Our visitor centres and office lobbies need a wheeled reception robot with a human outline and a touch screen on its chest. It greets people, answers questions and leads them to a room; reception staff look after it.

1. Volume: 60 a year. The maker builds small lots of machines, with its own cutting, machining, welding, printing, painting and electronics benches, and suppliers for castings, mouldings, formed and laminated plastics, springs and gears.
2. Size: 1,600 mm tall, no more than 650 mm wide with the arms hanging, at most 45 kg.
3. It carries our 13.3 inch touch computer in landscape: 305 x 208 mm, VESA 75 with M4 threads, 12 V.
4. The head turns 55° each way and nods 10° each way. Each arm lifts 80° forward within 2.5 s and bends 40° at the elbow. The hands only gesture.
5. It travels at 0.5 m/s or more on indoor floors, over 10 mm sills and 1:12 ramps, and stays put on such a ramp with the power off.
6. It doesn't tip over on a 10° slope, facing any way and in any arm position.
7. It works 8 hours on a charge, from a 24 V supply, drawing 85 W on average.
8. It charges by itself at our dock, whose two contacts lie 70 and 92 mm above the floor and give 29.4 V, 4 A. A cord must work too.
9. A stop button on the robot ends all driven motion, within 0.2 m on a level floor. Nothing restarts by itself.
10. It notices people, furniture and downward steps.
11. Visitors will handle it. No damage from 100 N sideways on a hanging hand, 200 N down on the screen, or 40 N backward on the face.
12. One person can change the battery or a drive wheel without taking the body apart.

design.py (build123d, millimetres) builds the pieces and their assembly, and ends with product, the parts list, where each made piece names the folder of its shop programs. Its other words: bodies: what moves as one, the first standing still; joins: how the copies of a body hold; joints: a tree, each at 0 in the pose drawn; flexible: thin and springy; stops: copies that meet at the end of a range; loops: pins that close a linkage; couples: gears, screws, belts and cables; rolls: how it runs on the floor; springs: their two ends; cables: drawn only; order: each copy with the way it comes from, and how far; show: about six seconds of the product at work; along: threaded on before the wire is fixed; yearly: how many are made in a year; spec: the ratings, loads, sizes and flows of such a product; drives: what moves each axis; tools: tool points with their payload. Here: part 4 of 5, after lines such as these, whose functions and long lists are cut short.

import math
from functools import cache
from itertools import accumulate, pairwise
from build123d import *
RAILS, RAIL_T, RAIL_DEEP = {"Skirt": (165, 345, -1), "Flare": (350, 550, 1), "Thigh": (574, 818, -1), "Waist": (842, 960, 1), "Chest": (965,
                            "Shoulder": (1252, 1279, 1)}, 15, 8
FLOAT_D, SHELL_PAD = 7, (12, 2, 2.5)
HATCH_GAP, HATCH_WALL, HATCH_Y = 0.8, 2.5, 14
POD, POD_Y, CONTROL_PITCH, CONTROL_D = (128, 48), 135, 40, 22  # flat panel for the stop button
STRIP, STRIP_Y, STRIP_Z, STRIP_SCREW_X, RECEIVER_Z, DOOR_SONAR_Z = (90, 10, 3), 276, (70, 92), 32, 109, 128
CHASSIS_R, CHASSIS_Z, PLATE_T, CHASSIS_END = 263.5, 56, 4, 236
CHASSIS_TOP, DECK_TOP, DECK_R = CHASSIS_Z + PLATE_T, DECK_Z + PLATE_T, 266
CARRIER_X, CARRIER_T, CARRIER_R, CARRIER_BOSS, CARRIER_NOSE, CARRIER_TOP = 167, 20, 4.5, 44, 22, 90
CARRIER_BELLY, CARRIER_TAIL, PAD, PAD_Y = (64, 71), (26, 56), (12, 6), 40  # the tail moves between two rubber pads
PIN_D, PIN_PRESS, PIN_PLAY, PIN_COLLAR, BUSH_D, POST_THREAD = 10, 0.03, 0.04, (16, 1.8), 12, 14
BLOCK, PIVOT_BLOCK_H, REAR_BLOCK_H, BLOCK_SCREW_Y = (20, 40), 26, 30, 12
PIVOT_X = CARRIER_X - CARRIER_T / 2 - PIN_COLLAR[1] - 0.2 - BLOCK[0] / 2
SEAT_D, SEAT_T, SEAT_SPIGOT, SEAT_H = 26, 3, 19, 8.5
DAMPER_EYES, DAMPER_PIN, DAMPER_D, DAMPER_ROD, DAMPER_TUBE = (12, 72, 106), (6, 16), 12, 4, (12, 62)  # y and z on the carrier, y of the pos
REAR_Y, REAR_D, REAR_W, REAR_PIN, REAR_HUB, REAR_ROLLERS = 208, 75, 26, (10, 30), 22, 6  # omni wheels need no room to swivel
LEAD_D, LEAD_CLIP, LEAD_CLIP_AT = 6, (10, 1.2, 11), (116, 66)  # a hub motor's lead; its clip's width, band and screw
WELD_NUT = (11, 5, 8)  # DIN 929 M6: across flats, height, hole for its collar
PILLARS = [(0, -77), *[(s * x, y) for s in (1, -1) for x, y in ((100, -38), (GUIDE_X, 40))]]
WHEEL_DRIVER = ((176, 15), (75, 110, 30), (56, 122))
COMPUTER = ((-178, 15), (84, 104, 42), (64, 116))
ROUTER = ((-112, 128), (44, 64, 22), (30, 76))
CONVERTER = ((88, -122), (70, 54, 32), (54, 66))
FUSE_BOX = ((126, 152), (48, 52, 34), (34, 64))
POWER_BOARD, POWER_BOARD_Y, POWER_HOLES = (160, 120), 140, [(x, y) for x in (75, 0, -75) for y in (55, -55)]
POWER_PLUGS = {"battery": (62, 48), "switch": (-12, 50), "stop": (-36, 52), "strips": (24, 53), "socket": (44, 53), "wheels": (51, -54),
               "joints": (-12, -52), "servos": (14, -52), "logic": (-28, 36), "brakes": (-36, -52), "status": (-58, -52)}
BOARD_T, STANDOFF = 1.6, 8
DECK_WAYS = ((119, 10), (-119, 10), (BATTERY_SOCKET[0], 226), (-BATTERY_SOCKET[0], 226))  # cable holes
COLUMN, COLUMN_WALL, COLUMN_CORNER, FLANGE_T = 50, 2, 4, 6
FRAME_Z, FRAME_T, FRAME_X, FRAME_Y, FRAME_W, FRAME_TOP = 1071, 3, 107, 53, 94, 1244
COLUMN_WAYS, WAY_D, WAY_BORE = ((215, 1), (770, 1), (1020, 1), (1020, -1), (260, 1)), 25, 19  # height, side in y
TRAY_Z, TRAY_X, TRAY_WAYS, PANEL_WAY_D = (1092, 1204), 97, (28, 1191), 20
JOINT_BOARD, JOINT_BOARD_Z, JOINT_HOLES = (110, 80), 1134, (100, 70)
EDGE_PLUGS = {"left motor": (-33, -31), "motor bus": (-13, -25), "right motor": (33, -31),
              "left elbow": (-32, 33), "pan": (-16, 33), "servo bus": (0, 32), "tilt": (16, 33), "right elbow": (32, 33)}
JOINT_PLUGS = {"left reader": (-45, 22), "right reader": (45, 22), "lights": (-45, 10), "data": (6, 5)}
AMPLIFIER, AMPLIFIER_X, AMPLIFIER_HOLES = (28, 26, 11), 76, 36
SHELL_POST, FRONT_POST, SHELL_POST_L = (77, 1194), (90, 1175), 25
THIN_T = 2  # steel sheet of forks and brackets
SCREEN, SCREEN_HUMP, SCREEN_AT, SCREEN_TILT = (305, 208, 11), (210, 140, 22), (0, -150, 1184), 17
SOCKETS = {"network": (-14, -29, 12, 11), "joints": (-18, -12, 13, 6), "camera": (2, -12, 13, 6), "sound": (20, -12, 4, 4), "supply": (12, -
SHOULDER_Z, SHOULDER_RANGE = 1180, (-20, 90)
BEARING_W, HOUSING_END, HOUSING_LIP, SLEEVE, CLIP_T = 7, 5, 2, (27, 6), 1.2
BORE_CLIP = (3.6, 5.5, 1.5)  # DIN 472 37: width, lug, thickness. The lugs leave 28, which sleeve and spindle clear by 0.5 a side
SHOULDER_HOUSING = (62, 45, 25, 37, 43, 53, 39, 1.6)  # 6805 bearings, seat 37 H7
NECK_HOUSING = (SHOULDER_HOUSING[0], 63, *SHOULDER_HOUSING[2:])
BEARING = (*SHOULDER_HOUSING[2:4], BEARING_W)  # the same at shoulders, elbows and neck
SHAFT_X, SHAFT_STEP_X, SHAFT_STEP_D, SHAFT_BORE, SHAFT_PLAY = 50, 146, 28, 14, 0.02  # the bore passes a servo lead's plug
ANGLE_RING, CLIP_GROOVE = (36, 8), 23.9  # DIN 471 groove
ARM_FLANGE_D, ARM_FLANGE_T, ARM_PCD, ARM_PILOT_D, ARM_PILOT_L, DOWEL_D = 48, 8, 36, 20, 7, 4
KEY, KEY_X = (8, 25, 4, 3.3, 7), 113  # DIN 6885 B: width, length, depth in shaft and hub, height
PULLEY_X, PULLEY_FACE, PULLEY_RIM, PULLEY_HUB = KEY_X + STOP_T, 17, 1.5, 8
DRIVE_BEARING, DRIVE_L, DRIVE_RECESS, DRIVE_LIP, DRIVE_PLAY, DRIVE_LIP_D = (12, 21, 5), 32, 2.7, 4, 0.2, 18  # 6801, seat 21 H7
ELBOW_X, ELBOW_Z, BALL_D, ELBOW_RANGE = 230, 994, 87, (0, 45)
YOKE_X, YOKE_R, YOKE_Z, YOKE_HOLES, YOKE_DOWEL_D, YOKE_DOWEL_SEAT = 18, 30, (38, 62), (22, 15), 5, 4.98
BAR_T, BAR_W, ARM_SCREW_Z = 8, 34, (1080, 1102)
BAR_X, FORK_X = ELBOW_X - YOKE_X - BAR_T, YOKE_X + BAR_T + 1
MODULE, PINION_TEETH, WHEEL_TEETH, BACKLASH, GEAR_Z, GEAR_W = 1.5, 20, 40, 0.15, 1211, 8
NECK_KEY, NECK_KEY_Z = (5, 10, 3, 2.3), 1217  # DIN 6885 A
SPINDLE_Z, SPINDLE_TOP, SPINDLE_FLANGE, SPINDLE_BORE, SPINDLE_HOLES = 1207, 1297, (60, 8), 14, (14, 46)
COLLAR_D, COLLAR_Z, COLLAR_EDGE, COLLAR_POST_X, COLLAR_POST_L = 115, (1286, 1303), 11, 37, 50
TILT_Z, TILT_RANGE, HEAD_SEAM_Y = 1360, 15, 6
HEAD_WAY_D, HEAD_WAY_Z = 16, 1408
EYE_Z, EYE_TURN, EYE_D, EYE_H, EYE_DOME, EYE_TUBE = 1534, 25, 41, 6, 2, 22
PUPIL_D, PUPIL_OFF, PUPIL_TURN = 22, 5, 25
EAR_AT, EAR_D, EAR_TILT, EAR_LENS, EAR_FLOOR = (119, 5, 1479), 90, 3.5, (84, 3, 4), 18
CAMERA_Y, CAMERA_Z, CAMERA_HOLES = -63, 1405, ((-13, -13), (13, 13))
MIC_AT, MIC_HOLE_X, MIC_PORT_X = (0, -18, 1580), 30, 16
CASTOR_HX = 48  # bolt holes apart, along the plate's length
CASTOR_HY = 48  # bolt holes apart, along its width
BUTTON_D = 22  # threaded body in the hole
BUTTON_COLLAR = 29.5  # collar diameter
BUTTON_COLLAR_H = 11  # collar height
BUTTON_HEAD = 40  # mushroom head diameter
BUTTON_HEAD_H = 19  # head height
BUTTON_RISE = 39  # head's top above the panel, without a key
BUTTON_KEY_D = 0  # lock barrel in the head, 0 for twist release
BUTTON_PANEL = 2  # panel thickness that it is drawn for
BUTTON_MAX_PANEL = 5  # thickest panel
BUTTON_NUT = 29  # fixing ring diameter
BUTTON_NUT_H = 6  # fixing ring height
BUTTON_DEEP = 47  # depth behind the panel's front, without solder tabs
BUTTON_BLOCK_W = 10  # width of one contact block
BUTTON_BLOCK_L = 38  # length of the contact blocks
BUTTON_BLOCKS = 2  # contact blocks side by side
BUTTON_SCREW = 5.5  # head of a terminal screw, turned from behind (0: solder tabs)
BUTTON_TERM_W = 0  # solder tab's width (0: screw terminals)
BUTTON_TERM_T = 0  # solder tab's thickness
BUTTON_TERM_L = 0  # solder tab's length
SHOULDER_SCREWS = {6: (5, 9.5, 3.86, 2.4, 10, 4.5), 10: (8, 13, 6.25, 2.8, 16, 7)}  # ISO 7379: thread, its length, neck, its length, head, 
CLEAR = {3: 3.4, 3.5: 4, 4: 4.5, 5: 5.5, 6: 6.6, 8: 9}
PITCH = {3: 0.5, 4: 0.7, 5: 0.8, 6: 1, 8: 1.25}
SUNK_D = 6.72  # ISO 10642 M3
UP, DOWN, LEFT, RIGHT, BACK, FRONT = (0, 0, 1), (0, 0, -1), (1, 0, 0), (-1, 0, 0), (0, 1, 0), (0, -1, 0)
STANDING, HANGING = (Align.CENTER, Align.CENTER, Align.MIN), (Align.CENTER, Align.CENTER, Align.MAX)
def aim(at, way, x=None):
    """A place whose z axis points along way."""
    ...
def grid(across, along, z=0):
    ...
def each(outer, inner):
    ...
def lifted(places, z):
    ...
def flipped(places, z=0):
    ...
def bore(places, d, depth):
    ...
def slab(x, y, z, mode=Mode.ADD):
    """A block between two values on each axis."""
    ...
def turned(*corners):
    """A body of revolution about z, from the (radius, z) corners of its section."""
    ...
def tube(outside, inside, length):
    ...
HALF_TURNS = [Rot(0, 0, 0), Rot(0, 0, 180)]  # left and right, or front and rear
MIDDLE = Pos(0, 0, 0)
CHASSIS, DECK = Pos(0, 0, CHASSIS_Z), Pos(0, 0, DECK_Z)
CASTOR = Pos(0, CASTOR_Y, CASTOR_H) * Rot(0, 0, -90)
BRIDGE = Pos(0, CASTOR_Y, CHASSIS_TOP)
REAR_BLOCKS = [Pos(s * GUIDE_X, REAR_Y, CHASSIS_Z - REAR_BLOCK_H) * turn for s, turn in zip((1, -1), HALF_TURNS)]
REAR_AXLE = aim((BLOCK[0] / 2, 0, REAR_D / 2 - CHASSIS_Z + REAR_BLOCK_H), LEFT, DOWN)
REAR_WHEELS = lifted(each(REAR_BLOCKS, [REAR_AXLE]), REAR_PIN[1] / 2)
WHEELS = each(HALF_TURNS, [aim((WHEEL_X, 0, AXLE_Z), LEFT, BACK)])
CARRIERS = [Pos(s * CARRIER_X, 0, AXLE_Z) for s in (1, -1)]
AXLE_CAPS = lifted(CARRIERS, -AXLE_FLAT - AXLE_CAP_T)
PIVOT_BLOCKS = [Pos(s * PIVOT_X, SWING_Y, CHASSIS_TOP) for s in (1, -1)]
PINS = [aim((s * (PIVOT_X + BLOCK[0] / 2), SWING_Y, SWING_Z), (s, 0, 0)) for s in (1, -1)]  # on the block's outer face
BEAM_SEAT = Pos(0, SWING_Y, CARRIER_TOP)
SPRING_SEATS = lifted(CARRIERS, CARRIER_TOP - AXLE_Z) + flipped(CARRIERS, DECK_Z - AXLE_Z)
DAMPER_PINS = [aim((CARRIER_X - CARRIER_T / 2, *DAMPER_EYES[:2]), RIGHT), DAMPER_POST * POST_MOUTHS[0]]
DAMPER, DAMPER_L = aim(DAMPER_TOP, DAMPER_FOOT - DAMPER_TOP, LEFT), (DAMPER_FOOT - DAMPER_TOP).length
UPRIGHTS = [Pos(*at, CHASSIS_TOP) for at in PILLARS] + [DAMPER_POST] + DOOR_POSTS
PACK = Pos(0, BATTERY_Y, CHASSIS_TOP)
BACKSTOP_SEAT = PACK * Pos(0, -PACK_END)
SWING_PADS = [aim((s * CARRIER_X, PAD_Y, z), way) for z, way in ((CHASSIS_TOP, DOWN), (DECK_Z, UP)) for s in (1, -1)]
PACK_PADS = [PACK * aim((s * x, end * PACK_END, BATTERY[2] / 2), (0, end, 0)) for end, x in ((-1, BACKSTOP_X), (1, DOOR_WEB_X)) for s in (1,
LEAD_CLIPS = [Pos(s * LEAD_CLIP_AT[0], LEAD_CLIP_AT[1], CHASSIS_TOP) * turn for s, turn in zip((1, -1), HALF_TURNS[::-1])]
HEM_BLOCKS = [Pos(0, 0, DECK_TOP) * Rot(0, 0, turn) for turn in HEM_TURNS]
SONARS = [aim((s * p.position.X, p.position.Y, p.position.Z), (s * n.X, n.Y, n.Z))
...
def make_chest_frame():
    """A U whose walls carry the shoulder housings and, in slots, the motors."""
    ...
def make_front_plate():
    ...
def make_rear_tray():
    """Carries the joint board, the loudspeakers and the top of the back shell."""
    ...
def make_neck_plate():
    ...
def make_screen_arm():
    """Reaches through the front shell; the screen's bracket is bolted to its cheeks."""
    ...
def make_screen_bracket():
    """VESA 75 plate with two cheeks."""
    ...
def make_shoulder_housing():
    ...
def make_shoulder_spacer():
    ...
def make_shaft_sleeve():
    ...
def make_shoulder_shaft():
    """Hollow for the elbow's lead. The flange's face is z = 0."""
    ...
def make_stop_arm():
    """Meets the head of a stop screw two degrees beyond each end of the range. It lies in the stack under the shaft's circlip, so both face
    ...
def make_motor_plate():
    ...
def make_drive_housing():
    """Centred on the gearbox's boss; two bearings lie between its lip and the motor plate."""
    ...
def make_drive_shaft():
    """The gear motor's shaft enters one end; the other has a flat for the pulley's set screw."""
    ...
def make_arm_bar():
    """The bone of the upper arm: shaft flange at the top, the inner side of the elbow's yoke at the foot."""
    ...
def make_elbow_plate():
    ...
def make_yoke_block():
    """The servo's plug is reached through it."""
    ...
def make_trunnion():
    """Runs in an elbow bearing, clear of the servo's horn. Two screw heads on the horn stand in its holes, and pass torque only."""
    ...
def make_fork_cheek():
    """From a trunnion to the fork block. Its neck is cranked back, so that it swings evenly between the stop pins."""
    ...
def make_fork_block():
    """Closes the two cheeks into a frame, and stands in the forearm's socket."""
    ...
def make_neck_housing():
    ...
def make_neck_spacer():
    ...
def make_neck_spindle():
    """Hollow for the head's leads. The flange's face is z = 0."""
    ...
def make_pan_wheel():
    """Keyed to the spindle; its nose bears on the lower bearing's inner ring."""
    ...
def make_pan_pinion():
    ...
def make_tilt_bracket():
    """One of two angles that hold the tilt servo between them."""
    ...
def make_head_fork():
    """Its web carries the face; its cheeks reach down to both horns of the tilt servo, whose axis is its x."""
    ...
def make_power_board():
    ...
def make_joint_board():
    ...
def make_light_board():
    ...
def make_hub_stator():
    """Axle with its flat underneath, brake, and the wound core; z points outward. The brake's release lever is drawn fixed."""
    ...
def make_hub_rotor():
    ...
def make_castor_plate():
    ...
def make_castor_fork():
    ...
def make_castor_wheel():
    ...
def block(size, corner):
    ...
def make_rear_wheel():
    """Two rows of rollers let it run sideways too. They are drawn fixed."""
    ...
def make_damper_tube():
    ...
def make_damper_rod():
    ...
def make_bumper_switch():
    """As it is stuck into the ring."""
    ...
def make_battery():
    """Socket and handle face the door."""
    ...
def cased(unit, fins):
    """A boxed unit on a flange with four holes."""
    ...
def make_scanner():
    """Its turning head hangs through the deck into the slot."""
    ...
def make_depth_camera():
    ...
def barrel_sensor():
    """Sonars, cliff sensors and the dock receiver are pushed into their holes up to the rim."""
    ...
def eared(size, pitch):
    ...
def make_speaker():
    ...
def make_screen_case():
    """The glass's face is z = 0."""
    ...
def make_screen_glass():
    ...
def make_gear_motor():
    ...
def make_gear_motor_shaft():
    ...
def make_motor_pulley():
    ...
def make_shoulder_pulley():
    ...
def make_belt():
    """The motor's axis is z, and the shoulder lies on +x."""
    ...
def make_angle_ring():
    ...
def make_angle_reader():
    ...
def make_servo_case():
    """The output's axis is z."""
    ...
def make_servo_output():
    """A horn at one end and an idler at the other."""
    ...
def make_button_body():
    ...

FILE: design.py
def make_button_head():
    with BuildPart() as head:
        with Locations((0, 0, BUTTON_RISE - BUTTON_HEAD_H / 2)):
            Cylinder(BUTTON_HEAD / 2, BUTTON_HEAD_H)
        fillet(head.edges().group_by(Axis.Z)[-1], 0.5 * BUTTON_HEAD_H)
        fillet(head.edges().group_by(Axis.Z)[0], 1.5)
        with Locations((0, 0, BUTTON_COLLAR_H - 0.8)):
            Cylinder(0.41 * BUTTON_D, BUTTON_RISE - BUTTON_COLLAR_H - 2, align=(Align.CENTER, Align.CENTER, Align.MIN))
        if BUTTON_KEY_D:
            with Locations((0, 0, BUTTON_RISE - 1)):
                Cylinder(BUTTON_KEY_D / 2, 5, align=(Align.CENTER, Align.CENTER, Align.MIN))
            with Locations((0, 0, BUTTON_RISE + 4)):
                Box(2, 0.55 * BUTTON_KEY_D, 6, mode=Mode.SUBTRACT)  # keyway
        else:
            with BuildSketch(Plane.XY.offset(BUTTON_RISE)):  # arrows that show the way to turn
                for a in (0, 120, 240):
                    SlotArc(CenterArc((0, 0), 0.19 * BUTTON_HEAD, a, 60), 0.035 * BUTTON_HEAD)
                    with Locations(Location((0.19 * BUTTON_HEAD * math.cos(math.radians(a)), 0.19 * BUTTON_HEAD * math.sin(math.radians(a)), 0), (0, 0, a + 30))):
                        RegularPolygon(0.07 * BUTTON_HEAD, 3)
            extrude(amount=-0.7, mode=Mode.SUBTRACT)
    return head.part


def make_button_nut():
    with BuildPart() as nut:
        with Locations((0, 0, -BUTTON_PANEL - BUTTON_NUT_H / 2)):
            Cylinder(BUTTON_NUT / 2, BUTTON_NUT_H)
            with PolarLocations(BUTTON_NUT / 2, 12):
                Cylinder(0.05 * BUTTON_NUT, BUTTON_NUT_H, mode=Mode.SUBTRACT)
            Cylinder(BUTTON_D / 2, BUTTON_NUT_H, mode=Mode.SUBTRACT)
    return nut.part

def make_button_contacts():
    top = -BUTTON_MAX_PANEL - BUTTON_NUT_H - 2
    with BuildPart() as contacts:
        with Locations((0, 0, top - 3)):
            Box(BUTTON_COLLAR, BUTTON_COLLAR, 6)  # coupling on the body's end
        fillet(contacts.edges().filter_by(Axis.Z), 2)
        with Locations((0, 0, (top - 6 - BUTTON_DEEP) / 2)):
            with GridLocations(BUTTON_BLOCK_W, 0, BUTTON_BLOCKS, 1):
                Box(BUTTON_BLOCK_W - 0.3, BUTTON_BLOCK_L, BUTTON_DEEP + top - 6)
        if BUTTON_SCREW:
            with GridLocations(BUTTON_BLOCK_W, BUTTON_BLOCK_L, BUTTON_BLOCKS, 2):
                with Locations((0, 0, 8 - BUTTON_DEEP)):
                    Box(4.5, 12, 4.5, mode=Mode.SUBTRACT)  # the wire goes in at the block's end
            with GridLocations(BUTTON_BLOCK_W, BUTTON_BLOCK_L - 10, BUTTON_BLOCKS, 2):
                with Locations((0, 0, -BUTTON_DEEP)):
                    Cylinder(BUTTON_SCREW / 2 + 0.5, 6, mode=Mode.SUBTRACT)
                with Locations((0, 0, 2.2 - BUTTON_DEEP)):
                    Cylinder(BUTTON_SCREW / 2, 2.4)  # terminal screw, sunk
                with Locations((0, 0, 1 - BUTTON_DEEP)):
                    Box(BUTTON_SCREW, 1, 1.6, mode=Mode.SUBTRACT)
        else:
            with Locations((0, 0, -BUTTON_DEEP - BUTTON_TERM_L / 2)):
                with GridLocations(BUTTON_BLOCK_W, BUTTON_BLOCK_L - 1.6 * BUTTON_TERM_W, BUTTON_BLOCKS, 2):
                    Box(BUTTON_TERM_W, BUTTON_TERM_T, BUTTON_TERM_L)
    return contacts.part


def control(*head):
    """A 22 mm panel unit with this head; the panel's face is z = 0."""
    return turned((0, -BUTTON_DEEP), (10, -BUTTON_DEEP), (10, -13), (CONTROL_D / 2, -13), (CONTROL_D / 2, 0), *head)


def make_main_switch():
    with BuildPart() as switch:
        add(control((14.5, 0), (14.5, 8), (13.5, 9), (11, 9), (11, 11), (0, 11)))
        add(block((7, 21, 24), 3))  # grip
    return switch.part


def make_charge_socket():
    return control((13, 0), (13, 3), (8, 3), (8, -10), (0, -10))


def make_face_camera():
    with BuildPart() as camera:
        add(block((32, 32, BOARD_T), 2))
        Box(13, 13, 8, align=HANGING)
        Cylinder(4, 20, align=HANGING)
        bore([Pos(*at, BOARD_T) for at in CAMERA_HOLES], 2.4, BOARD_T)
    return camera.part


def make_microphone():
    with BuildPart() as microphone:
        add(block((2 * MIC_HOLE_X + 8, 16, BOARD_T), 2))
        add(block((12, 8, 5), 1))
        bore([Pos(s * MIC_HOLE_X, 0, BOARD_T) for s in (1, -1)], 2.4, BOARD_T)
        bore([Pos(s * MIC_PORT_X, 0, BOARD_T) for s in (1, -1)], 1, BOARD_T)  # sound ports
    return microphone.part


# ================================================================ standard parts
HEADS = {"ISO4762": {3: (5.5, 3), 4: (7, 4), 5: (8.5, 5), 6: (10, 6), 8: (13, 8)},
         "ISO7380": {3: (5.7, 1.65), 4: (7.6, 2.2), 6: (10.5, 3.3), 8: (14, 4.4)},
         "TAPPING": {2.2: (4.2, 1.8), 2.9: (5.5, 2.4), 3.5: (6.6, 2.9)}}
LOCK_NUTS = {6: (10, 5.2, 8.7, 7), 8: (13, 6.8, 11.3, 9.2)}


def screw(family, d, length):
    r, top, tip = d / 2, 0, 0.1 * d
    shank = [(0, -length), (r - tip, -length), (r, tip - length)]
    if family == "TAPPING":
        shank = [(0, -length), (tip, -length), (r, 0.8 * d - length)]
    if family == "ISO4026":
        head = [(r, 0)]
    elif family == "ISO10642":
        head = [(r, r - SUNK_D / 2), (SUNK_D / 2, 0)]
    else:
        wide, top = HEADS[family][d]
        edge = {"ISO4762": [(0.5, 0.9), (0.45, 1)], "ISO7380": [(0.5, 0.15), (0.42, 0.6), (0.22, 1)], "TAPPING": [(0.5, 0.55), (0.33, 1)]}[family]
        head = [(r, 0), (wide / 2, 0), *[(wide * u, top * v) for u, v in edge]]
    with BuildPart() as part:
        add(turned(*shank, *head, (0, top)))
        with BuildSketch(Plane.XY.offset(top)):
            RegularPolygon(d * (0.38 if family == "ISO4762" else 0.28), 6, major_radius=False)
        extrude(amount=-0.35 * d, mode=Mode.SUBTRACT)
    return part.part


def hexagon(flats, high):
    with BuildPart() as part:
        with BuildSketch():
            RegularPolygon(flats / 2, 6, major_radius=False)
        extrude(amount=high)
    return part.part


@cache
def fastener(standard):
    family, (d, *rest) = standard.split()[0], thread_of(standard)
    if family == "ISO7040":
        flats, body, crown, high = LOCK_NUTS[d]
        return hexagon(flats, body) + tube(crown, d, high) - Cylinder(d / 2, 2 * high)
    if family == "ISO7089":
        return tube(16, 8.4, 1.6)
    if family == "CLINCH":
        return turned((d / 2, -0.9), (CLINCH_D / 2, -0.9), (CLINCH_D / 2, 0), (3.95, 0), (3.95, 2), (d / 2, 2))
    if family == "INSERT":
        return turned((d / 2, 0), (d / 2, -rest[0]), (d / 2 + 0.5, -rest[0]), (d / 2 + 0.5, 0))
    if family == "ISO2338":
        return turned((0, 0), (d / 2 - 0.4, 0), (d / 2, 0.4), (d / 2, rest[0] - 0.4), (d / 2 - 0.4, rest[0]), (0, rest[0]))
    return screw(family, d, *rest)


def shoulder_screw(d, length):
    """The shoulder stands on z = 0."""
    thread, deep, neck, relief, head, high = SHOULDER_SCREWS[d]
    with BuildPart() as part:
        add(turned((0, -deep), (thread / 2 - 0.5, -deep), (thread / 2, 0.5 - deep), (thread / 2, -relief), (neck / 2, -relief), (neck / 2, 0), (d / 2, 0),
                   (d / 2, length), (head / 2, length), (head / 2, length + high - 0.5), (head / 2 - 0.5, length + high), (0, length + high)))
        with BuildSketch(Plane.XY.offset(length + high)):
            RegularPolygon(d / 4, 6, major_radius=False)
        extrude(amount=-0.4 * d, mode=Mode.SUBTRACT)
    return part.part


def make_rubber_pad():
    return turned((0, 0), (0, -PAD[1]), (PAD[0] / 2 - 1, -PAD[1]), (PAD[0] / 2, 0))


def standoff(length):
    """M3, with a stud below and a thread above."""
    with BuildPart() as part:
        add(hexagon(5.5, length))
        Cylinder(1.5, 6, align=HANGING)
        bore([Pos(0, 0, length)], 3, 6)
    return part.part


def inner_ring(inside, outside, width):
    return tube(inside + (outside - inside) / 3, inside, width)


def outer_ring(inside, outside, width):
    """It is drawn with the room of the balls."""
    return tube(outside, inside + (outside - inside) / 3 + 0.1, width)


def circlip(groove, wide, lug, thick):
    """As it sits in its groove; wide and lug count inward for a bore's clip."""
    r = groove / 2
    with BuildPart() as clip:
        with BuildSketch():
            Circle(max(r, r + wide))
            Circle(min(r, r + wide), mode=Mode.SUBTRACT)
            with Locations(*[Rot(0, 0, s * 18 - 90) * Pos(r + lug / 2 + lug / 100, 0) for s in (1, -1)]):
                Circle(0.49 * abs(lug))
                Circle(1, mode=Mode.SUBTRACT)
            Rectangle(0.3 * r, groove, align=(Align.CENTER, Align.MAX), mode=Mode.SUBTRACT)
        extrude(amount=-thick)
    return clip.part


def make_bore_clip():
    wide, lug, thick = BORE_CLIP
    return circlip(SHOULDER_HOUSING[6], -wide, -lug, thick)


def grommet(d, inside, panel):
    """For a hole of d; the panel's face is z = 0. The inner flange, as wide as the outer, is drawn folded as it goes in."""
    hole = d / 2
    return turned((inside / 2, 2), (inside / 2, -panel - 2), (hole - 0.5, -panel - 2), (hole + 1, -panel), (hole, -panel), (hole, 0), (hole + 3, 0), (hole + 3, 2))


def cable_bush(d):
    """Lines the mouth of a hollow shaft with this bore; its rib is drawn 0.2 into the wall. It is slit, and goes round the leads once their plugs are through."""
    hole = d / 2
    with BuildPart() as bush:
        add(turned((hole - 1.5, 1), (hole - 1.5, -8), (hole - 0.4, -8), (hole + 0.2, -5), (hole, -5), (hole, 0), (hole + 2.5, 0), (hole + 2.5, 1)))
        slab((0, d), (-0.25, 0.25), (-8, 1), Mode.SUBTRACT)
    return bush.part


def make_lead_clip():
    """A closed P-clip; the lead runs along y."""
    wide, band, screw_x = LEAD_CLIP
    with BuildPart() as clip:
        with BuildSketch(Plane.XZ):
            Rectangle(screw_x + wide / 2, 2 * band, align=Align.MIN)
            with Locations((0, LEAD_D / 2 + band)):
                Circle(LEAD_D / 2 + band)
                Circle(LEAD_D / 2, mode=Mode.SUBTRACT)
        extrude(amount=wide / 2, both=True)
        bore([Pos(screw_x, 0, 2 * band)], 4.4, 2 * band)
    return clip.part


def make_weld_nut():
    """Its collar stands in the sheet's hole."""
    flats, high, collar = WELD_NUT
    with BuildPart() as nut:
        add(hexagon(flats, high))
        Cylinder(collar / 2 - 0.1, 0.8, align=HANGING)
        Hole(3)
    return nut.part


def make_shoulder_key():
    return block((KEY[1], KEY[0], KEY[4]), 0.3)


def make_neck_key():
    return block((NECK_KEY[1], NECK_KEY[0], NECK_KEY[0]), NECK_KEY[0] / 2 - 0.01)


# ================================================================ assembly
def in_housing(frames, sizes):
    """Places of a housing's two bearings."""
    return each(frames, [Pos(0, 0, -BEARING_W), Pos(0, 0, HOUSING_END - sizes[1])])


SHOULDER_BEARINGS, NECK_BEARINGS = in_housing(SHOULDERS, SHOULDER_HOUSING), in_housing([NECK], NECK_HOUSING)
ELBOW_BEARINGS = lifted(YOKE_SIDES, YOKE_X + BAR_T - BEARING_W)
DRIVE_BEARINGS = each(DRIVES, [Pos(0, 0, DRIVE_LIP), Pos(0, 0, DRIVE_L - DRIVE_BEARING[2])])
PLACES = {
    "Chassis": [CHASSIS], "Castor bridge": [BRIDGE], "Castor nut": each([CASTOR], grid(CASTOR_HX, CASTOR_HY, PLATE_T)),
    "Castor plate": [CASTOR], "Castor fork": [CASTOR], "Castor wheel": [CASTOR],
    "Rear block": REAR_BLOCKS, "Rear axle": each(REAR_BLOCKS, [REAR_AXLE]), "Rear wheel": REAR_WHEELS,
    "Cross beam": [BEAM_SEAT], "Wheel carrier": CARRIERS, "Axle cap": AXLE_CAPS, "Pivot block": PIVOT_BLOCKS, "Pivot pin": PINS,
    "Pivot bush": lifted(PINS, CARRIER_X - CARRIER_T / 2 - PIVOT_X - BLOCK[0] / 2), "Spring seat": SPRING_SEATS, "Wheel spring": lifted(SPRING_SEATS[:2], SEAT_T),
    "Damper tube": [DAMPER], "Damper rod": [DAMPER], "Damper pin": DAMPER_PINS, "Rubber pad": SWING_PADS + PACK_PADS,
    "Hub motor stator": WHEELS, "Drive wheel": WHEELS, "Lead clip": LEAD_CLIPS, "Pillar": UPRIGHTS[:len(PILLARS)], "Square post": UPRIGHTS[len(PILLARS):],
    "Backstop": [BACKSTOP_SEAT], "Battery": [PACK], "Battery door": [MIDDLE], "Charge strip": [aim((0, STRIP_Y, z), BACK, LEFT) for z in STRIP_Z],
    "Deck": [DECK], "Deck grommet": DECK_GROMMETS, "Base ring": [MIDDLE], "Bumper switch": BUMPERS,
    "Sonar": SONARS + DOOR_SENSORS[:1], "Dock receiver": DOOR_SENSORS[1:], "Cliff sensor": CLIFF_SENSORS,
    **{name: [Pos(*at, DECK_TOP) for at, _, _ in units] for name, units in CASES.items()},
    "Laser scanner": [SCANNER], "Depth bracket": [DEPTH_BRACKET], "Depth camera": [DEPTH_CAMERA],
    "Board post": BOARD_SEATS, "Power board": [Pos(0, POWER_BOARD_Y, DECK_TOP + STANDOFF)], "Joint board": lifted([JOINT_BOARD_SEAT], STANDOFF),
    "Column foot": [Pos(0, 0, DECK_TOP)], "Column": [COLUMN_SEAT], "Column cap": lifted([FRAME], -FLANGE_T), "Grommet": GROMMETS,
    "Chest frame": [FRAME], "Front plate": PLATE_SEATS[:1], "Rear tray": PLATE_SEATS[1:], "Neck plate": [NECK_PLATE],
    "Panel grommet": PANEL_GROMMETS, "Speaker": SPEAKERS, "Amplifier": [AMPLIFIER_SEAT], "Shell post": SHELL_POSTS,
    "Shell pad": lifted(SHELL_POSTS, SHELL_POST_L + SHELL_PAD[1] - SHELL_PAD[2]) + FLOATING,
    "Screen arm": [SCREEN_ARM_SEAT], "Screen bracket": [VESA_SEAT], "Screen case": [SCREEN_PLACE], "Screen glass": [SCREEN_PLACE],
    "Shoulder housing": SHOULDERS, "Shoulder bearing outer": SHOULDER_BEARINGS, "Shoulder bearing inner": SHOULDER_BEARINGS,
    "Shoulder spacer": lifted(SHOULDER_BEARINGS[1::2], BEARING_W), "Shoulder bore clip": SHOULDER_BEARINGS[1::2],
    "Angle reader": lifted(SHOULDERS, -SHOULDER_HOUSING[1]),
    "Motor plate": MOTORS, "Shoulder motor": DRIVES, "Shoulder motor shaft": DRIVES, "Drive housing": DRIVES, "Drive shaft": DRIVES,
    "Drive bearing outer": DRIVE_BEARINGS, "Drive bearing inner": DRIVE_BEARINGS, "Motor pulley": MOTOR_PULLEYS,
    "Belt": lifted(MOTORS, PULLEY_X - FRAME_X + FRAME_T + PULLEY_RIM + PULLEY_FACE / 2),
    "Shoulder shaft": FLANGES, "Shoulder key": each(FLANGES, [SHAFT_KEY]), "Stop arm": STOP_ARMS,
    "Shoulder pulley": each(SHOULDERS, [Pos(0, 0, SHAFT_STEP_X - FRAME_X) * Rot(0, 180, 0)]),
    "Shaft sleeve": each(SHOULDERS, [MIDDLE, Pos(0, 0, HOUSING_END - SHOULDER_HOUSING[1] - SLEEVE[1])]),
    "Shaft bush": each(FLANGES, [Pos(0, 0, ARM_PILOT_L), *flipped([MIDDLE], SHAFT_X - BAR_X)]), "Angle ring": ANGLE_RINGS, "Shoulder shaft clip": ANGLE_RINGS,
    "Arm bar": BARS, "Upper arm": HALF_TURNS, "Elbow cover": COVERS, "Servo case": SERVOS, "Servo output": SERVOS,
    "Elbow plate": lifted(YOKES, YOKE_X + BAR_T / 2), "Yoke block": YOKES, "Trunnion": TRUNNIONS, "Fork block": FORK_BLOCKS,
    "Elbow bearing outer": ELBOW_BEARINGS, "Elbow bearing inner": ELBOW_BEARINGS, "Fork cheek": CHEEKS, "Left forearm": [MIDDLE], "Right forearm": [MIDDLE],
    "Neck housing": [NECK], "Neck bearing outer": NECK_BEARINGS, "Neck bearing inner": NECK_BEARINGS,
    "Neck spacer": lifted(NECK_BEARINGS[1:], BEARING_W), "Neck bore clip": NECK_BEARINGS[1:],
    "Neck spindle": [SPINDLE], "Neck key": [SPINDLE * SPINDLE_KEY], "Pan wheel": [Pos(0, 0, GEAR_Z)], "Neck shaft clip": [Pos(0, 0, GEAR_Z)],
    "Spindle bush": flipped([MIDDLE], SPINDLE_Z), "Pan pinion": [PINION], "Collar post": COLLAR_POSTS, "Collar": [MIDDLE], "Neck sleeve": [MIDDLE],
    "Tilt bracket": each([TILT_BRACKET], HALF_TURNS), "Head fork": [Pos(0, 0, TILT_Z)], "Face shell": [MIDDLE], "Head back": [MIDDLE],
    "Eye ring": lifted(EYE_RINGS, -EYE_H), "Pupil": each(EYE_RINGS, [Pos(0, -PUPIL_OFF, 2 - EYE_H)]), "Ear lens": lifted(EARS, -EAR_LENS[1]),
    "Head grommet": [HEAD_GROMMET], "Mouth pane": [MOUTH], "Light board": LIGHTS, "Face camera": [CAMERA], "Microphone": [MIC],
    "Hem block": HEM_BLOCKS, "Stem rib": STEM_RIBS, "Hip rib": HIP_RIBS, "Front shell": [MIDDLE], "Sensor window": [MIDDLE], "Window frame": [MIDDLE],
    **{f"{name} rail": each(HALF_TURNS, [Rot(90, 0, 0)]) for name in RAILS},
    "Back shell": [MIDDLE], "Skirt hatch": [MIDDLE], "Hip hatch": [MIDDLE], "Hatch washer": lifted(SKIRT_SPOTS + HIP_SPOTS, -0.1),
    "Button body": BUTTON, "Button head": BUTTON, "Button nut": lifted(BUTTON, BUTTON_PANEL - HATCH_WALL), "Button contacts": BUTTON,
    "Main switch": CONTROLS[1:2], "Charge socket": CONTROLS[2:], "Control nut": flipped(CONTROLS[1:], -HATCH_WALL),
    **{name: places for name, (_, places) in FASTENERS.items()},
}


def fitted(name, piece=None):
    """Every copy of a piece in its place; a fastener is made from its standard's name."""
    piece = fastener(FASTENERS[name][0]) if piece is None else piece
    return [place * piece for place in PLACES[name]]


if __name__ == "__main__":
    assembly = Compound(children=[
        *fitted("Chassis", make_chassis()),  # Chassis
        *fitted("Castor bridge", make_castor_bridge()),  # Castor bridge
        *fitted("Castor plate", make_castor_plate()),  # Castor plate
        *fitted("Castor fork", make_castor_fork()),  # Castor fork
        *fitted("Castor wheel", make_castor_wheel()),  # Castor wheel
        *fitted("Rear block", make_rear_block()),  # Rear block
        *fitted("Rear axle", shoulder_screw(*REAR_PIN)),  # Rear axle
        *fitted("Rear wheel", make_rear_wheel()),  # Rear wheel
        *fitted("Wheel carrier", make_wheel_carrier()),  # Wheel carrier
        *fitted("Cross beam", make_cross_beam()),  # Cross beam
        *fitted("Axle cap", make_axle_cap()),  # Axle cap
        *fitted("Pivot bush", tube(BUSH_D, PIN_D, CARRIER_T)),  # Pivot bush
        *fitted("Pivot block", make_pivot_block()),  # Pivot block
        *fitted("Pivot pin", make_pivot_pin()),  # Pivot pin
        *fitted("Spring seat", make_spring_seat()),  # Spring seat
        *fitted("Wheel spring", make_wheel_spring()),  # Wheel spring
        *fitted("Damper tube", make_damper_tube()),  # Damper tube
        *fitted("Damper rod", make_damper_rod()),  # Damper rod
        *fitted("Damper pin", shoulder_screw(*DAMPER_PIN)),  # Damper pin
        *fitted("Rubber pad", make_rubber_pad()),  # Rubber pad
        *fitted("Hub motor stator", make_hub_stator()),  # Hub motor stator
        *fitted("Drive wheel", make_hub_rotor()),  # Drive wheel
        *fitted("Lead clip", make_lead_clip()),  # Lead clip
        *fitted("Pillar", make_pillar()),  # Pillar
        *fitted("Square post", make_square_post()),  # Square post
        *fitted("Backstop", make_backstop()),  # Backstop
        *fitted("Battery", make_battery()),  # Battery
        *fitted("Deck", make_deck()),  # Deck
        *fitted("Deck grommet", grommet(WAY_D, WAY_BORE, PLATE_T)),  # Deck grommet
        *fitted("Base ring", make_base_ring()),  # Base ring
        *fitted("Bumper switch", make_bumper_switch()),  # Bumper switch
        *fitted("Sonar", barrel_sensor()),  # Sonar
        *fitted("Dock receiver", barrel_sensor()),  # Dock receiver
        *fitted("Cliff sensor", barrel_sensor()),  # Cliff sensor
        *fitted("Battery door", make_battery_door()),  # Battery door
        *fitted("Charge strip", make_charge_strip()),  # Charge strip
        *fitted("Wheel driver", cased(WHEEL_DRIVER, 8)),  # Wheel driver
        *fitted("Navigation computer", cased(COMPUTER, 10)),  # Navigation computer
        *fitted("Router", cased(ROUTER, 0)),  # Router
        *fitted("Converter", cased(CONVERTER, 8)),  # Converter
        *fitted("Fuse box", cased(FUSE_BOX, 0)),  # Fuse box
        *fitted("Laser scanner", make_scanner()),  # Laser scanner
        *fitted("Depth bracket", make_depth_bracket()),  # Depth bracket
        *fitted("Depth camera", make_depth_camera()),  # Depth camera
        *fitted("Board post", standoff(STANDOFF)),  # Board post
        *fitted("Power board", make_power_board()),  # Power board
        *fitted("Joint board", make_joint_board()),  # Joint board
        *fitted("Column foot", make_column_foot()),  # Column foot
        *fitted("Column", make_column()),  # Column
        *fitted("Column cap", make_column_cap()),  # Column cap
        *fitted("Grommet", grommet(WAY_D, WAY_BORE, COLUMN_WALL)),  # Grommet
        *fitted("Chest frame", make_chest_frame()),  # Chest frame
        *fitted("Front plate", make_front_plate()),  # Front plate
        *fitted("Rear tray", make_rear_tray()),  # Rear tray
        *fitted("Neck plate", make_neck_plate()),  # Neck plate
        *fitted("Panel grommet", grommet(PANEL_WAY_D, PANEL_WAY_D - 5, FRAME_T)),  # Panel grommet
        *fitted("Speaker", make_speaker()),  # Speaker
        *fitted("Amplifier", eared(AMPLIFIER, AMPLIFIER_HOLES)),  # Amplifier
        *fitted("Shell post", standoff(SHELL_POST_L)),  # Shell post
        *fitted("Shell pad", tube(SHELL_PAD[0], 3.2, SHELL_PAD[2])),  # Shell pad
        *fitted("Screen arm", make_screen_arm()),  # Screen arm
        *fitted("Screen bracket", make_screen_bracket()),  # Screen bracket
        *fitted("Screen case", make_screen_case()),  # Screen case
        *fitted("Screen glass", make_screen_glass()),  # Screen glass
        *fitted("Shoulder housing", make_shoulder_housing()),  # Shoulder housing
        *fitted("Shoulder bearing outer", outer_ring(*BEARING)),  # Shoulder bearing outer
        *fitted("Shoulder bearing inner", inner_ring(*BEARING)),  # Shoulder bearing inner
        *fitted("Shoulder spacer", make_shoulder_spacer()),  # Shoulder spacer
        *fitted("Shoulder bore clip", make_bore_clip()),  # Shoulder bore clip
        *fitted("Angle reader", make_angle_reader()),  # Angle reader
        *fitted("Motor plate", make_motor_plate()),  # Motor plate
        *fitted("Shoulder motor", make_gear_motor()),  # Shoulder motor
        *fitted("Shoulder motor shaft", make_gear_motor_shaft()),  # Shoulder motor shaft
        *fitted("Drive housing", make_drive_housing()),  # Drive housing
        *fitted("Drive shaft", make_drive_shaft()),  # Drive shaft
        *fitted("Drive bearing outer", outer_ring(*DRIVE_BEARING)),  # Drive bearing outer
        *fitted("Drive bearing inner", inner_ring(*DRIVE_BEARING)),  # Drive bearing inner
        *fitted("Motor pulley", make_motor_pulley()),  # Motor pulley
        *fitted("Belt", make_belt()),  # Belt
        *fitted("Shoulder shaft", make_shoulder_shaft()),  # Shoulder shaft
        *fitted("Shoulder key", make_shoulder_key()),  # Shoulder key
        *fitted("Stop arm", make_stop_arm()),  # Stop arm
        *fitted("Shoulder pulley", make_shoulder_pulley()),  # Shoulder pulley
        *fitted("Shaft sleeve", make_shaft_sleeve()),  # Shaft sleeve
        *fitted("Shaft bush", cable_bush(SHAFT_BORE)),  # Shaft bush
        *fitted("Angle ring", make_angle_ring()),  # Angle ring
        *fitted("Shoulder shaft clip", circlip(CLIP_GROOVE, 3, 4.4, CLIP_T)),  # Shoulder shaft clip
        *fitted("Arm bar", make_arm_bar()),  # Arm bar
        *fitted("Upper arm", make_upper_arm()),  # Upper arm
        *fitted("Elbow cover", make_elbow_cover()),  # Elbow cover
        *fitted("Servo case", make_servo_case()),  # Servo case
        *fitted("Servo output", make_servo_output()),  # Servo output
        *fitted("Elbow plate", make_elbow_plate()),  # Elbow plate
        *fitted("Yoke block", make_yoke_block()),  # Yoke block
        *fitted("Elbow bearing outer", outer_ring(*BEARING)),  # Elbow bearing outer
        *fitted("Elbow bearing inner", inner_ring(*BEARING)),  # Elbow bearing inner
        *fitted("Trunnion", make_trunnion()),  # Trunnion
        *fitted("Fork cheek", make_fork_cheek()),  # Fork cheek
        *fitted("Fork block", make_fork_block()),  # Fork block
        *fitted("Left forearm", make_left_forearm()),  # Left forearm
        *fitted("Right forearm", make_right_forearm()),  # Right forearm
        *fitted("Neck housing", make_neck_housing()),  # Neck housing
        *fitted("Neck bearing outer", outer_ring(*BEARING)),  # Neck bearing outer
        *fitted("Neck bearing inner", inner_ring(*BEARING)),  # Neck bearing inner
        *fitted("Neck spacer", make_neck_spacer()),  # Neck spacer
        *fitted("Neck bore clip", make_bore_clip()),  # Neck bore clip
        *fitted("Neck spindle", make_neck_spindle()),  # Neck spindle

        *fitted("Neck key", make_neck_key()),  # Neck key
        *fitted("Pan wheel", make_pan_wheel()),  # Pan wheel
        *fitted("Neck shaft clip", circlip(CLIP_GROOVE, 3, 4.4, CLIP_T)),  # Neck shaft clip
        *fitted("Spindle bush", cable_bush(SPINDLE_BORE)),  # Spindle bush
        *fitted("Pan pinion", make_pan_pinion()),  # Pan pinion
        *fitted("Collar post", standoff(COLLAR_POST_L)),  # Collar post
        *fitted("Collar", make_collar()),  # Collar
        *fitted("Neck sleeve", make_neck_sleeve()),  # Neck sleeve
        *fitted("Tilt bracket", make_tilt_bracket()),  # Tilt bracket
        *fitted("Head fork", make_head_fork()),  # Head fork
        *fitted("Face shell", make_face_shell()),  # Face shell
        *fitted("Head back", make_head_back()),  # Head back
        *fitted("Eye ring", make_eye_ring()),  # Eye ring
        *fitted("Pupil", make_pupil()),  # Pupil
        *fitted("Ear lens", make_ear_lens()),  # Ear lens
        *fitted("Head grommet", grommet(HEAD_WAY_D, HEAD_WAY_D - 4, THIN_T)),  # Head grommet
        *fitted("Mouth pane", make_mouth_pane()),  # Mouth pane
        *fitted("Light board", make_light_board()),  # Light board
        *fitted("Face camera", make_face_camera()),  # Face camera
        *fitted("Microphone", make_microphone()),  # Microphone
        *fitted("Hem block", make_hem_block()),  # Hem block
        *fitted("Stem rib", make_stem_rib()),  # Stem rib
        *fitted("Hip rib", make_hip_rib()),  # Hip rib
        *fitted("Front shell", make_front_shell()),  # Front shell
        *fitted("Sensor window", make_sensor_window()),  # Sensor window
        *fitted("Window frame", make_window_frame()),  # Window frame
        *fitted("Skirt rail", seam_rail("Skirt")),  # Skirt rail
        *fitted("Flare rail", seam_rail("Flare")),  # Flare rail
        *fitted("Thigh rail", seam_rail("Thigh")),  # Thigh rail
        *fitted("Waist rail", seam_rail("Waist")),  # Waist rail
        *fitted("Chest rail", seam_rail("Chest")),  # Chest rail
        *fitted("Shoulder rail", seam_rail("Shoulder")),  # Shoulder rail
        *fitted("Back shell", make_back_shell()),  # Back shell
        *fitted("Skirt hatch", make_skirt_hatch()),  # Skirt hatch
        *fitted("Hip hatch", make_hip_hatch()),  # Hip hatch
        *fitted("Hatch washer", tube(12, CLEAR[3], 1)),  # Hatch washer
        *fitted("Button body", make_button_body()),  # Button body
        *fitted("Button head", make_button_head()),  # Button head
        *fitted("Button nut", make_button_nut()),  # Button nut
        *fitted("Button contacts", make_button_contacts()),  # Button contacts
        *fitted("Main switch", make_main_switch()),  # Main switch
        *fitted("Charge socket", make_charge_socket()),  # Charge socket
        *fitted("Control nut", tube(29, CONTROL_D, 6)),  # Control nut
        *fitted("Castor bolt"),  # Castor bolt
        *fitted("Castor nut", make_weld_nut()),  # Castor nut
        *fitted("Bridge bolt"),  # Bridge bolt
        *fitted("Bridge nut"),  # Bridge nut
        *fitted("Rear block bolt"),  # Rear block bolt
        *fitted("Rear block nut"),  # Rear block nut
        *fitted("Beam screw"),  # Beam screw
        *fitted("Seat screw"),  # Seat screw
        *fitted("Axle screw"),  # Axle screw
        *fitted("Pillar screw"),  # Pillar screw
        *fitted("Deck screw"),  # Deck screw
        *fitted("Backstop screw"),  # Backstop screw
        *fitted("Door screw"),  # Door screw
        *fitted("Clip screw"),  # Clip screw
        *fitted("Ring screw"),  # Ring screw
        *fitted("Strip screw"),  # Strip screw
        *fitted("Foot bolt"),  # Foot bolt
        *fitted("Foot washer"),  # Foot washer
        *fitted("Foot nut"),  # Foot nut
        *fitted("Case screw"),  # Case screw
        *fitted("Scanner screw"),  # Scanner screw
        *fitted("Depth camera screw"),  # Depth camera screw
        *fitted("Board screw"),  # Board screw
        *fitted("Hem screw"),  # Hem screw
        *fitted("Frame screw"),  # Frame screw
        *fitted("Panel screw"),  # Panel screw
        *fitted("Clinch nut"),  # Clinch nut
        *fitted("Screen arm screw"),  # Screen arm screw
        *fitted("Pivot screw"),  # Pivot screw
        *fitted("Pivot nut"),  # Pivot nut
        *fitted("VESA screw"),  # VESA screw
        *fitted("Audio screw"),  # Audio screw
        *fitted("Housing screw"),  # Housing screw
        *fitted("Motor screw"),  # Motor screw
        *fitted("Tension screw"),  # Tension screw
        *fitted("Tension nut"),  # Tension nut
        *fitted("Coupling screw"),  # Coupling screw
        *fitted("Pulley screw"),  # Pulley screw
        *fitted("Stop screw"),  # Stop screw
        *fitted("Stop nut"),  # Stop nut
        *fitted("Angle ring screw"),  # Angle ring screw
        *fitted("Reader screw"),  # Reader screw
        *fitted("Flange screw"),  # Flange screw
        *fitted("Flange dowel"),  # Flange dowel
        *fitted("Arm screw"),  # Arm screw
        *fitted("Elbow servo screw"),  # Elbow servo screw
        *fitted("Elbow dog screw"),  # Elbow dog screw
        *fitted("Yoke screw"),  # Yoke screw
        *fitted("Yoke dowel"),  # Yoke dowel
        *fitted("Elbow stop pin"),  # Elbow stop pin
        *fitted("Trunnion screw"),  # Trunnion screw
        *fitted("Cheek screw"),  # Cheek screw
        *fitted("Cover screw"),  # Cover screw
        *fitted("Fork screw"),  # Fork screw
        *fitted("Pan servo screw"),  # Pan servo screw
        *fitted("Pinion screw"),  # Pinion screw
        *fitted("Pan stop pin"),  # Pan stop pin
        *fitted("Collar screw"),  # Collar screw
        *fitted("Neck screw"),  # Neck screw
        *fitted("Tilt servo screw"),  # Tilt servo screw
        *fitted("Tilt horn screw"),  # Tilt horn screw
        *fitted("Face screw"),  # Face screw
        *fitted("Skull screw"),  # Skull screw
        *fitted("Head board screw"),  # Head board screw
        *fitted("Rib screw"),  # Rib screw
        *fitted("Rib insert"),  # Rib insert
        *fitted("Shell insert"),  # Shell insert
        *fitted("Hatch insert"),  # Hatch insert
        *fitted("Shell screw"),  # Shell screw
        *fitted("Skirt screw"),  # Skirt screw
        *fitted("Hip hatch screw"),  # Hip hatch screw
        *fitted("Skirt hatch screw"),  # Skirt hatch screw
    ])


# ================================================================ product
def copies(*names, side=None):
    """All copies of these pieces, or the first (0: left, front) or second half of each."""
    found = []
    for name in names:
        numbers = range(1, len(PLACES[name]) + 1)
        half = len(numbers) // 2
        found += [f"{name}-{k}" for k in (numbers if side is None else numbers[side * half:][:half])]
    return found


def made(name, material, finish, **more):
    return {name: {"folder": name.lower().replace(" ", "_"), "material": material, "finish": finish, **more}}


def bought(name, what, material, finish, grams, **more):
    return {name: {"bought": what, "material": material, "finish": finish, "grams": grams, **more}}


def threads(places, d, depth, male=False, pitch=None):
    return [{"male": male, "d": d, "pitch": pitch or PITCH[d], "from": xyz(place.position), "to": xyz((place * Pos(0, 0, -depth)).position)} for place in places]


def xyz(vector):
    return [round(value, 4) for value in vector]


def put(names, *path):
    """A step of assembly; the path leads from the piece's place outward."""
    names = [names] if isinstance(names, str) else names
    if len(path) > 1:
        return [{"put": names, "path": [list(move) for move in path]}]
    return [{"put": names, "from": xyz(Vector(path[0]).normalized()), "travel": round(Vector(path[0]).length, 1)} if path else {"put": names}]


def fit(names, travel=30):
    """Steps for copies that go in along their own z; those that come the same way share a step."""
    ways = {}
    for name in names:
        piece, number = name.rsplit("-", 1)
        ways.setdefault(tuple(xyz(Plane(PLACES[piece][int(number) - 1]).z_dir * travel)), []).append(name)
    return [step for way, same in ways.items() for step in put(same, way)]


def group(name, steps, *path):
    return [{"group": name, "steps": steps}, *put("@" + name, *path)]


def castor_steps():
    """The castor is bolted on from below; its bolts go past the wheel's axle."""
    bolts = copies("Castor bolt")
    return [*put(copies("Castor plate", "Castor fork", "Castor wheel"), (0, 0, -60)),
            *[step for s, pair in ((1, bolts[::2]), (-1, bolts[1::2])) for step in put(pair, (0, 0, -22), (15 * s, 0, 0), (0, 0, -100))]]


def swing_steps(k):
    def own(*names):
        return copies(*names, side=k)
    carrier = [*put(own("Wheel carrier")), *fit(own("Pivot bush")), *fit([f"Spring seat-{k + 1}"]), *fit([f"Seat screw-{k + 1}"])]
    return [*group(f"carrier {k + 1}", carrier, (0, 0, -30)), *fit(own("Beam screw")),
            *group(f"pivot {k + 1}", [*put(own("Pivot block")), *fit(own("Pivot pin"))], (60 * k - 30, 0, 0))]


def rear_wheel_steps(k):
    def own(*names):
        return copies(*names, side=k)
    return group(f"rear wheel {k + 1}", [*put(own("Rear block")), *fit(own("Rear wheel")), *fit(own("Rear axle"), 50)], (0, 0, -60))


def wheel_steps(k):
    """A drive wheel goes in and comes out from below, with the robot whole."""
    def own(*names):
        return copies(*names, side=k)
    return [*put(own("Hub motor stator", "Drive wheel"), (0, 0, -80)), *put(own("Axle cap"), (0, 0, -30)), *fit(own("Axle screw"), 40)]


def housing_steps(name, k=None):
    outer, inner = copies(name + " bearing outer", side=k), copies(name + " bearing inner", side=k)
    way = xyz(Plane(PLACES[name + " housing"][k or 0]).z_dir * -70)
    return [*put(copies(name + " housing", side=k)), *put([outer[0], inner[0]], way), *put(copies(name + " spacer", side=k), way),
            *put([outer[1], inner[1]], way), *put(copies(name + " bore clip", side=k), way)]


def shoulder_steps(k):
    def own(*names):
        return copies(*names, side=k)
    s = 1 - 2 * k
    bearing = [*housing_steps("Shoulder", k), *fit(own("Angle reader"), -20), *fit(own("Reader screw"))]
    near, far = zip(own("Drive bearing outer"), own("Drive bearing inner"))
    shaft = [*put(own("Drive shaft")), *put(list(near), (-20 * s, 0, 0)), *put(list(far), (50 * s, 0, 0))]
    motor = [*put(own("Drive housing")), *group(f"drive shaft {k + 1}", shaft, (40 * s, 0, 0)), *put(own("Shoulder motor", "Shoulder motor shaft"), (-30 * s, 0, 0)),
             *group(f"motor plate {k + 1}", [*put(own("Motor plate")), *fit(own("Tension nut"))], (50 * s, 0, 0)), *fit(own("Motor screw"), 80),
             *fit(own("Coupling screw"), 50)]
    return [*group(f"shoulder housing {k + 1}", bearing, (-10 * s, 0, 0), (0, 0, 110)), *fit(copies("Housing screw")[4 * k:4 * k + 4]),
            *group(f"shoulder motor {k + 1}", motor, (-35 * s, 0, 0), (0, 90 * s, 0)), *fit(own("Tension screw", "Stop screw")),
            *put(own("Stop nut"), (-11 * s, 0, 0), (0, 0, 100))]


def elbow_steps(k):
    def own(*names):
        return copies(*names, side=k)
    s, covers = 1 - 2 * k, own("Elbow cover")
    sides = [((40 * s * way, 0, 0), rings, trunnion, cheek) for way, *rings, trunnion, cheek
             in zip((-1, 1), own("Elbow bearing outer"), own("Elbow bearing inner"), own("Trunnion"), own("Fork cheek"))]
    servo = [*put([f"Servo case-{k + 1}", f"Servo output-{k + 1}"]), *fit(own("Elbow dog screw"))]
    return [*put(own("Arm bar")), *group(f"elbow servo {k + 1}", servo, (50 * s, 0, 0)), *fit(own("Elbow servo screw")),
            *group(f"yoke block {k + 1}", [*put(own("Yoke block")), *fit(own("Yoke dowel"), 60)], (50 * s, 0, 0)),
            *put(own("Elbow plate"), (30 * s, 0, 0)), *fit(own("Yoke screw"), 60), *fit(own("Elbow stop pin")),
            *[step for way, *parts in sides for part in parts for step in put(part, way)], *fit(own("Trunnion screw")),
            *put(own("Fork block"), (0, 0, -50)), *fit(own("Cheek screw")),
            *put(covers[0], (0, -60, 0)), *put(covers[1], (0, 60, 0)), *fit(own("Cover screw"), 60)]


def arm_steps(k):
    """The belt and its small pulley go in with the arm; the motor is then slid in its slots until the belt is taut."""
    def own(*names):
        return copies(*names, side=k)
    s, (outer_sleeve, inner_sleeve) = 1 - 2 * k, own("Shaft sleeve")
    inward = (-100 * s, 0, 0)
    belt = [*put(own("Motor pulley")), *put(own("Belt"), xyz(Plane(MOTORS[k]).x_dir * -35), (40 * s, 0, 0))]
    arm = [*put(own("Upper arm")), *group(f"arm bone {k + 1}", elbow_steps(k), (0, 0, -230)), *fit(own("Arm screw")),
           *group(f"shoulder shaft {k + 1}", [*put(own("Shoulder shaft")), *fit(own("Flange dowel", "Shaft bush"))], inward), *fit(own("Flange screw"), 170),
           *fit(own("Shoulder key")), *put(own("Shoulder pulley"), inward), *group(f"belt {k + 1}", belt, inward), *put(own("Stop arm"), inward),
           *put(outer_sleeve, inward), *put(("Left forearm-1", "Right forearm-1")[k], (0, 0, -80)), *fit(own("Fork screw"), 50)]

    def through_front(along):
        return (-along * s, 0, 0), (0, 0, 21.5), (0, -100, 0)
    ring = [*put(own("Angle ring")), *fit(own("Angle ring screw"))]
    return [*group(f"arm {k + 1}", arm, (100 * s, 0, 0)), *fit(own("Pulley screw"), 50), *put(inner_sleeve, *through_front(19)),
            *group(f"angle ring {k + 1}", ring, *through_front(13)), *put(own("Shoulder shaft clip"), *through_front(6))]


def side_bodies(k):
    def own(*names):
        return copies(*names, side=k)
    side = ("left", "right")[k]
    return {
        f"{side} wheel": own("Drive wheel"), f"{side} rear wheel": own("Rear wheel"),
        f"{side} motor shaft": own("Shoulder motor shaft", "Drive shaft", "Drive bearing inner", "Coupling screw", "Motor pulley", "Pulley screw"),
        f"{side} upper arm": [f"Servo case-{k + 1}", *own(
            "Shoulder shaft", "Shoulder key", "Stop arm", "Shoulder pulley", "Shaft sleeve", "Shoulder bearing inner", "Angle ring", "Shoulder shaft clip",
            "Shaft bush", "Angle ring screw", "Flange screw", "Flange dowel", "Arm bar", "Upper arm", "Arm screw", "Elbow servo screw", "Elbow cover", "Cover screw",
            "Elbow plate", "Yoke block", "Yoke screw", "Yoke dowel", "Elbow stop pin", "Elbow bearing outer")],
        f"{side} forearm": [f"{side.capitalize()} forearm-1", f"Servo output-{k + 1}", *own(
            "Elbow dog screw", "Trunnion", "Elbow bearing inner", "Trunnion screw", "Fork cheek", "Fork block", "Cheek screw", "Fork screw")]}


def hinge(name, on, moves, place, axis, span=None):
    return {"name": name, "type": "hinge", "on": on, "moves": moves, "at": xyz(place.position), "axis": list(axis), **({"range": list(span)} if span else {})}


def side_joints(k):
    side = ("left", "right")[k]
    return [hinge(f"{side} wheel", "swing axle", f"{side} wheel", WHEELS[k], LEFT), hinge(f"{side} rear wheel", "frame", f"{side} rear wheel", REAR_WHEELS[k], LEFT),
            hinge(f"{side} shoulder", "frame", f"{side} upper arm", SHOULDERS[k], RIGHT, SHOULDER_RANGE),
            hinge(f"{side} shoulder motor", "frame", f"{side} motor shaft", MOTORS[k], RIGHT),
            hinge(f"{side} elbow", f"{side} upper arm", f"{side} forearm", ELBOWS[k], RIGHT, ELBOW_RANGE)]


def side_drives(k):
    """The wheels' brakes close without current. They stop the robot from full speed in 0.1 m, and hold it on a 1:12 ramp with half their torque."""
    side = ("left", "right")[k]
    return [{"joint": f"{side} wheel", "by": copies("Hub motor stator", "Drive wheel", side=k), "rated": 3, "peak": 9, "speed": 690, "brake": True},
            {"joint": f"{side} shoulder", "by": copies("Shoulder motor", "Shoulder motor shaft", side=k), "rated": 5.8, "peak": 10.4, "speed": 45},
            {"joint": f"{side} elbow", "by": [f"Servo case-{k + 1}", f"Servo output-{k + 1}"], "rated": 1.6, "peak": 4.9, "speed": 60}]


def rails(side):
    return copies(*[f"{name} rail" for name, (_, _, shell) in RAILS.items() if shell == side])


def pairs(first, second, how):
    return [[a, b, how] for a, b in zip(first, second, strict=True)]


def cable(d, finish, *corners, beside=0, across=LEFT):
    """A lead that runs straight from corner to corner, and bends with a radius of three diameters or more.
    A name among the corners says on which body those after it lie. One wire of a pair lies beside that line; it starts off across it."""
    body, way = "frame", []
    for corner in corners:
        if isinstance(corner, str):
            body = corner
        else:
            way.append((body, Vector(corner)))
    headings = [(b - a).normalized() for (_, a), (_, b) in pairwise(way)]
    aside = (Vector(across) - headings[0] * headings[0].dot(Vector(across))).normalized() * beside if beside else Vector()
    points = [(way[0][0], way[0][1] + aside, headings[0])]
    for (on, at), (u, v) in zip(way[1:], pairwise(headings)):
        tangent = (3 * d + abs(beside) + 0.5) * math.tan(math.radians(u.get_angle(v)) / 2)
        points.append((on, at - u * tangent + aside, u))
        aside -= (u + v) * aside.dot(v) / (1 + u.dot(v))
        points += [(on, at + v * tangent + aside, v)] * (tangent > 0.5)
    points.append((way[-1][0], way[-1][1] + aside, headings[-1]))
    return {"d": d, "finish": finish, "through": [[on, [round(value, 2) for value in at], xyz(heading)] for on, at, heading in points]}


def pair(section, *corners, across=LEFT):
    """Plus and minus side by side, each of this many mm2."""
    return [cable(WIRE[section], finish, *corners, beside=s * WIRE[section] / 2, across=across) for s, finish in ((1, RED), (-1, BLACK))]


def plug(board_name, at, rise):
    """A socket on a board, and the point above it."""
    return [(PLACES[board_name][0] * Pos(*at, BOARD_T + z)).position for z in (4, 4 + rise)]


def power(name, rise=32):
    return plug("Power board", POWER_PLUGS[name], rise)


def joint(name, rise=12):
    if name in JOINT_PLUGS:
        return plug("Joint board", JOINT_PLUGS[name], rise)
    x, y = EDGE_PLUGS[name]
    return [(PLACES["Joint board"][0] * Pos(x, math.copysign(out, y), BOARD_T + 3)).position for out in (abs(y) + 3, JOINT_BOARD[1] / 2 - 4 + rise)]


def screen(name):
    """A socket of the screen, and the end of its plug."""
    return [(SCREEN_PLACE * Pos(*SOCKETS[name][:2], -SCREEN_HUMP[2] - z)).position for z in (0, 28)]


def behind(sensor, s, out=12):
    """To one lead (1) or the other (-1) on the back of a barrel sensor."""
    return [(sensor * Pos(3 * s, 0, -16 - z)).position for z in (out, 0)]


def up_column(x, dz, inlet, outlet, reach):
    """In at one grommet and out at another, x and dz off their middles."""
    foot, (top, side), lane = COLUMN_WAYS[inlet][0] + dz, COLUMN_WAYS[outlet], dz + (4 if inlet else -9)
    return [(x, 56, foot), (x, lane, foot), (x, lane, top - dz * side), (x, reach * side, top - dz * side)]


def down_way(k, dx, dy, top, bottom):
    """Down through a grommet of the deck, off its middle."""
    return [(DECK_WAYS[k][0] + dx, DECK_WAYS[k][1] + dy, z) for z in (top, bottom)]
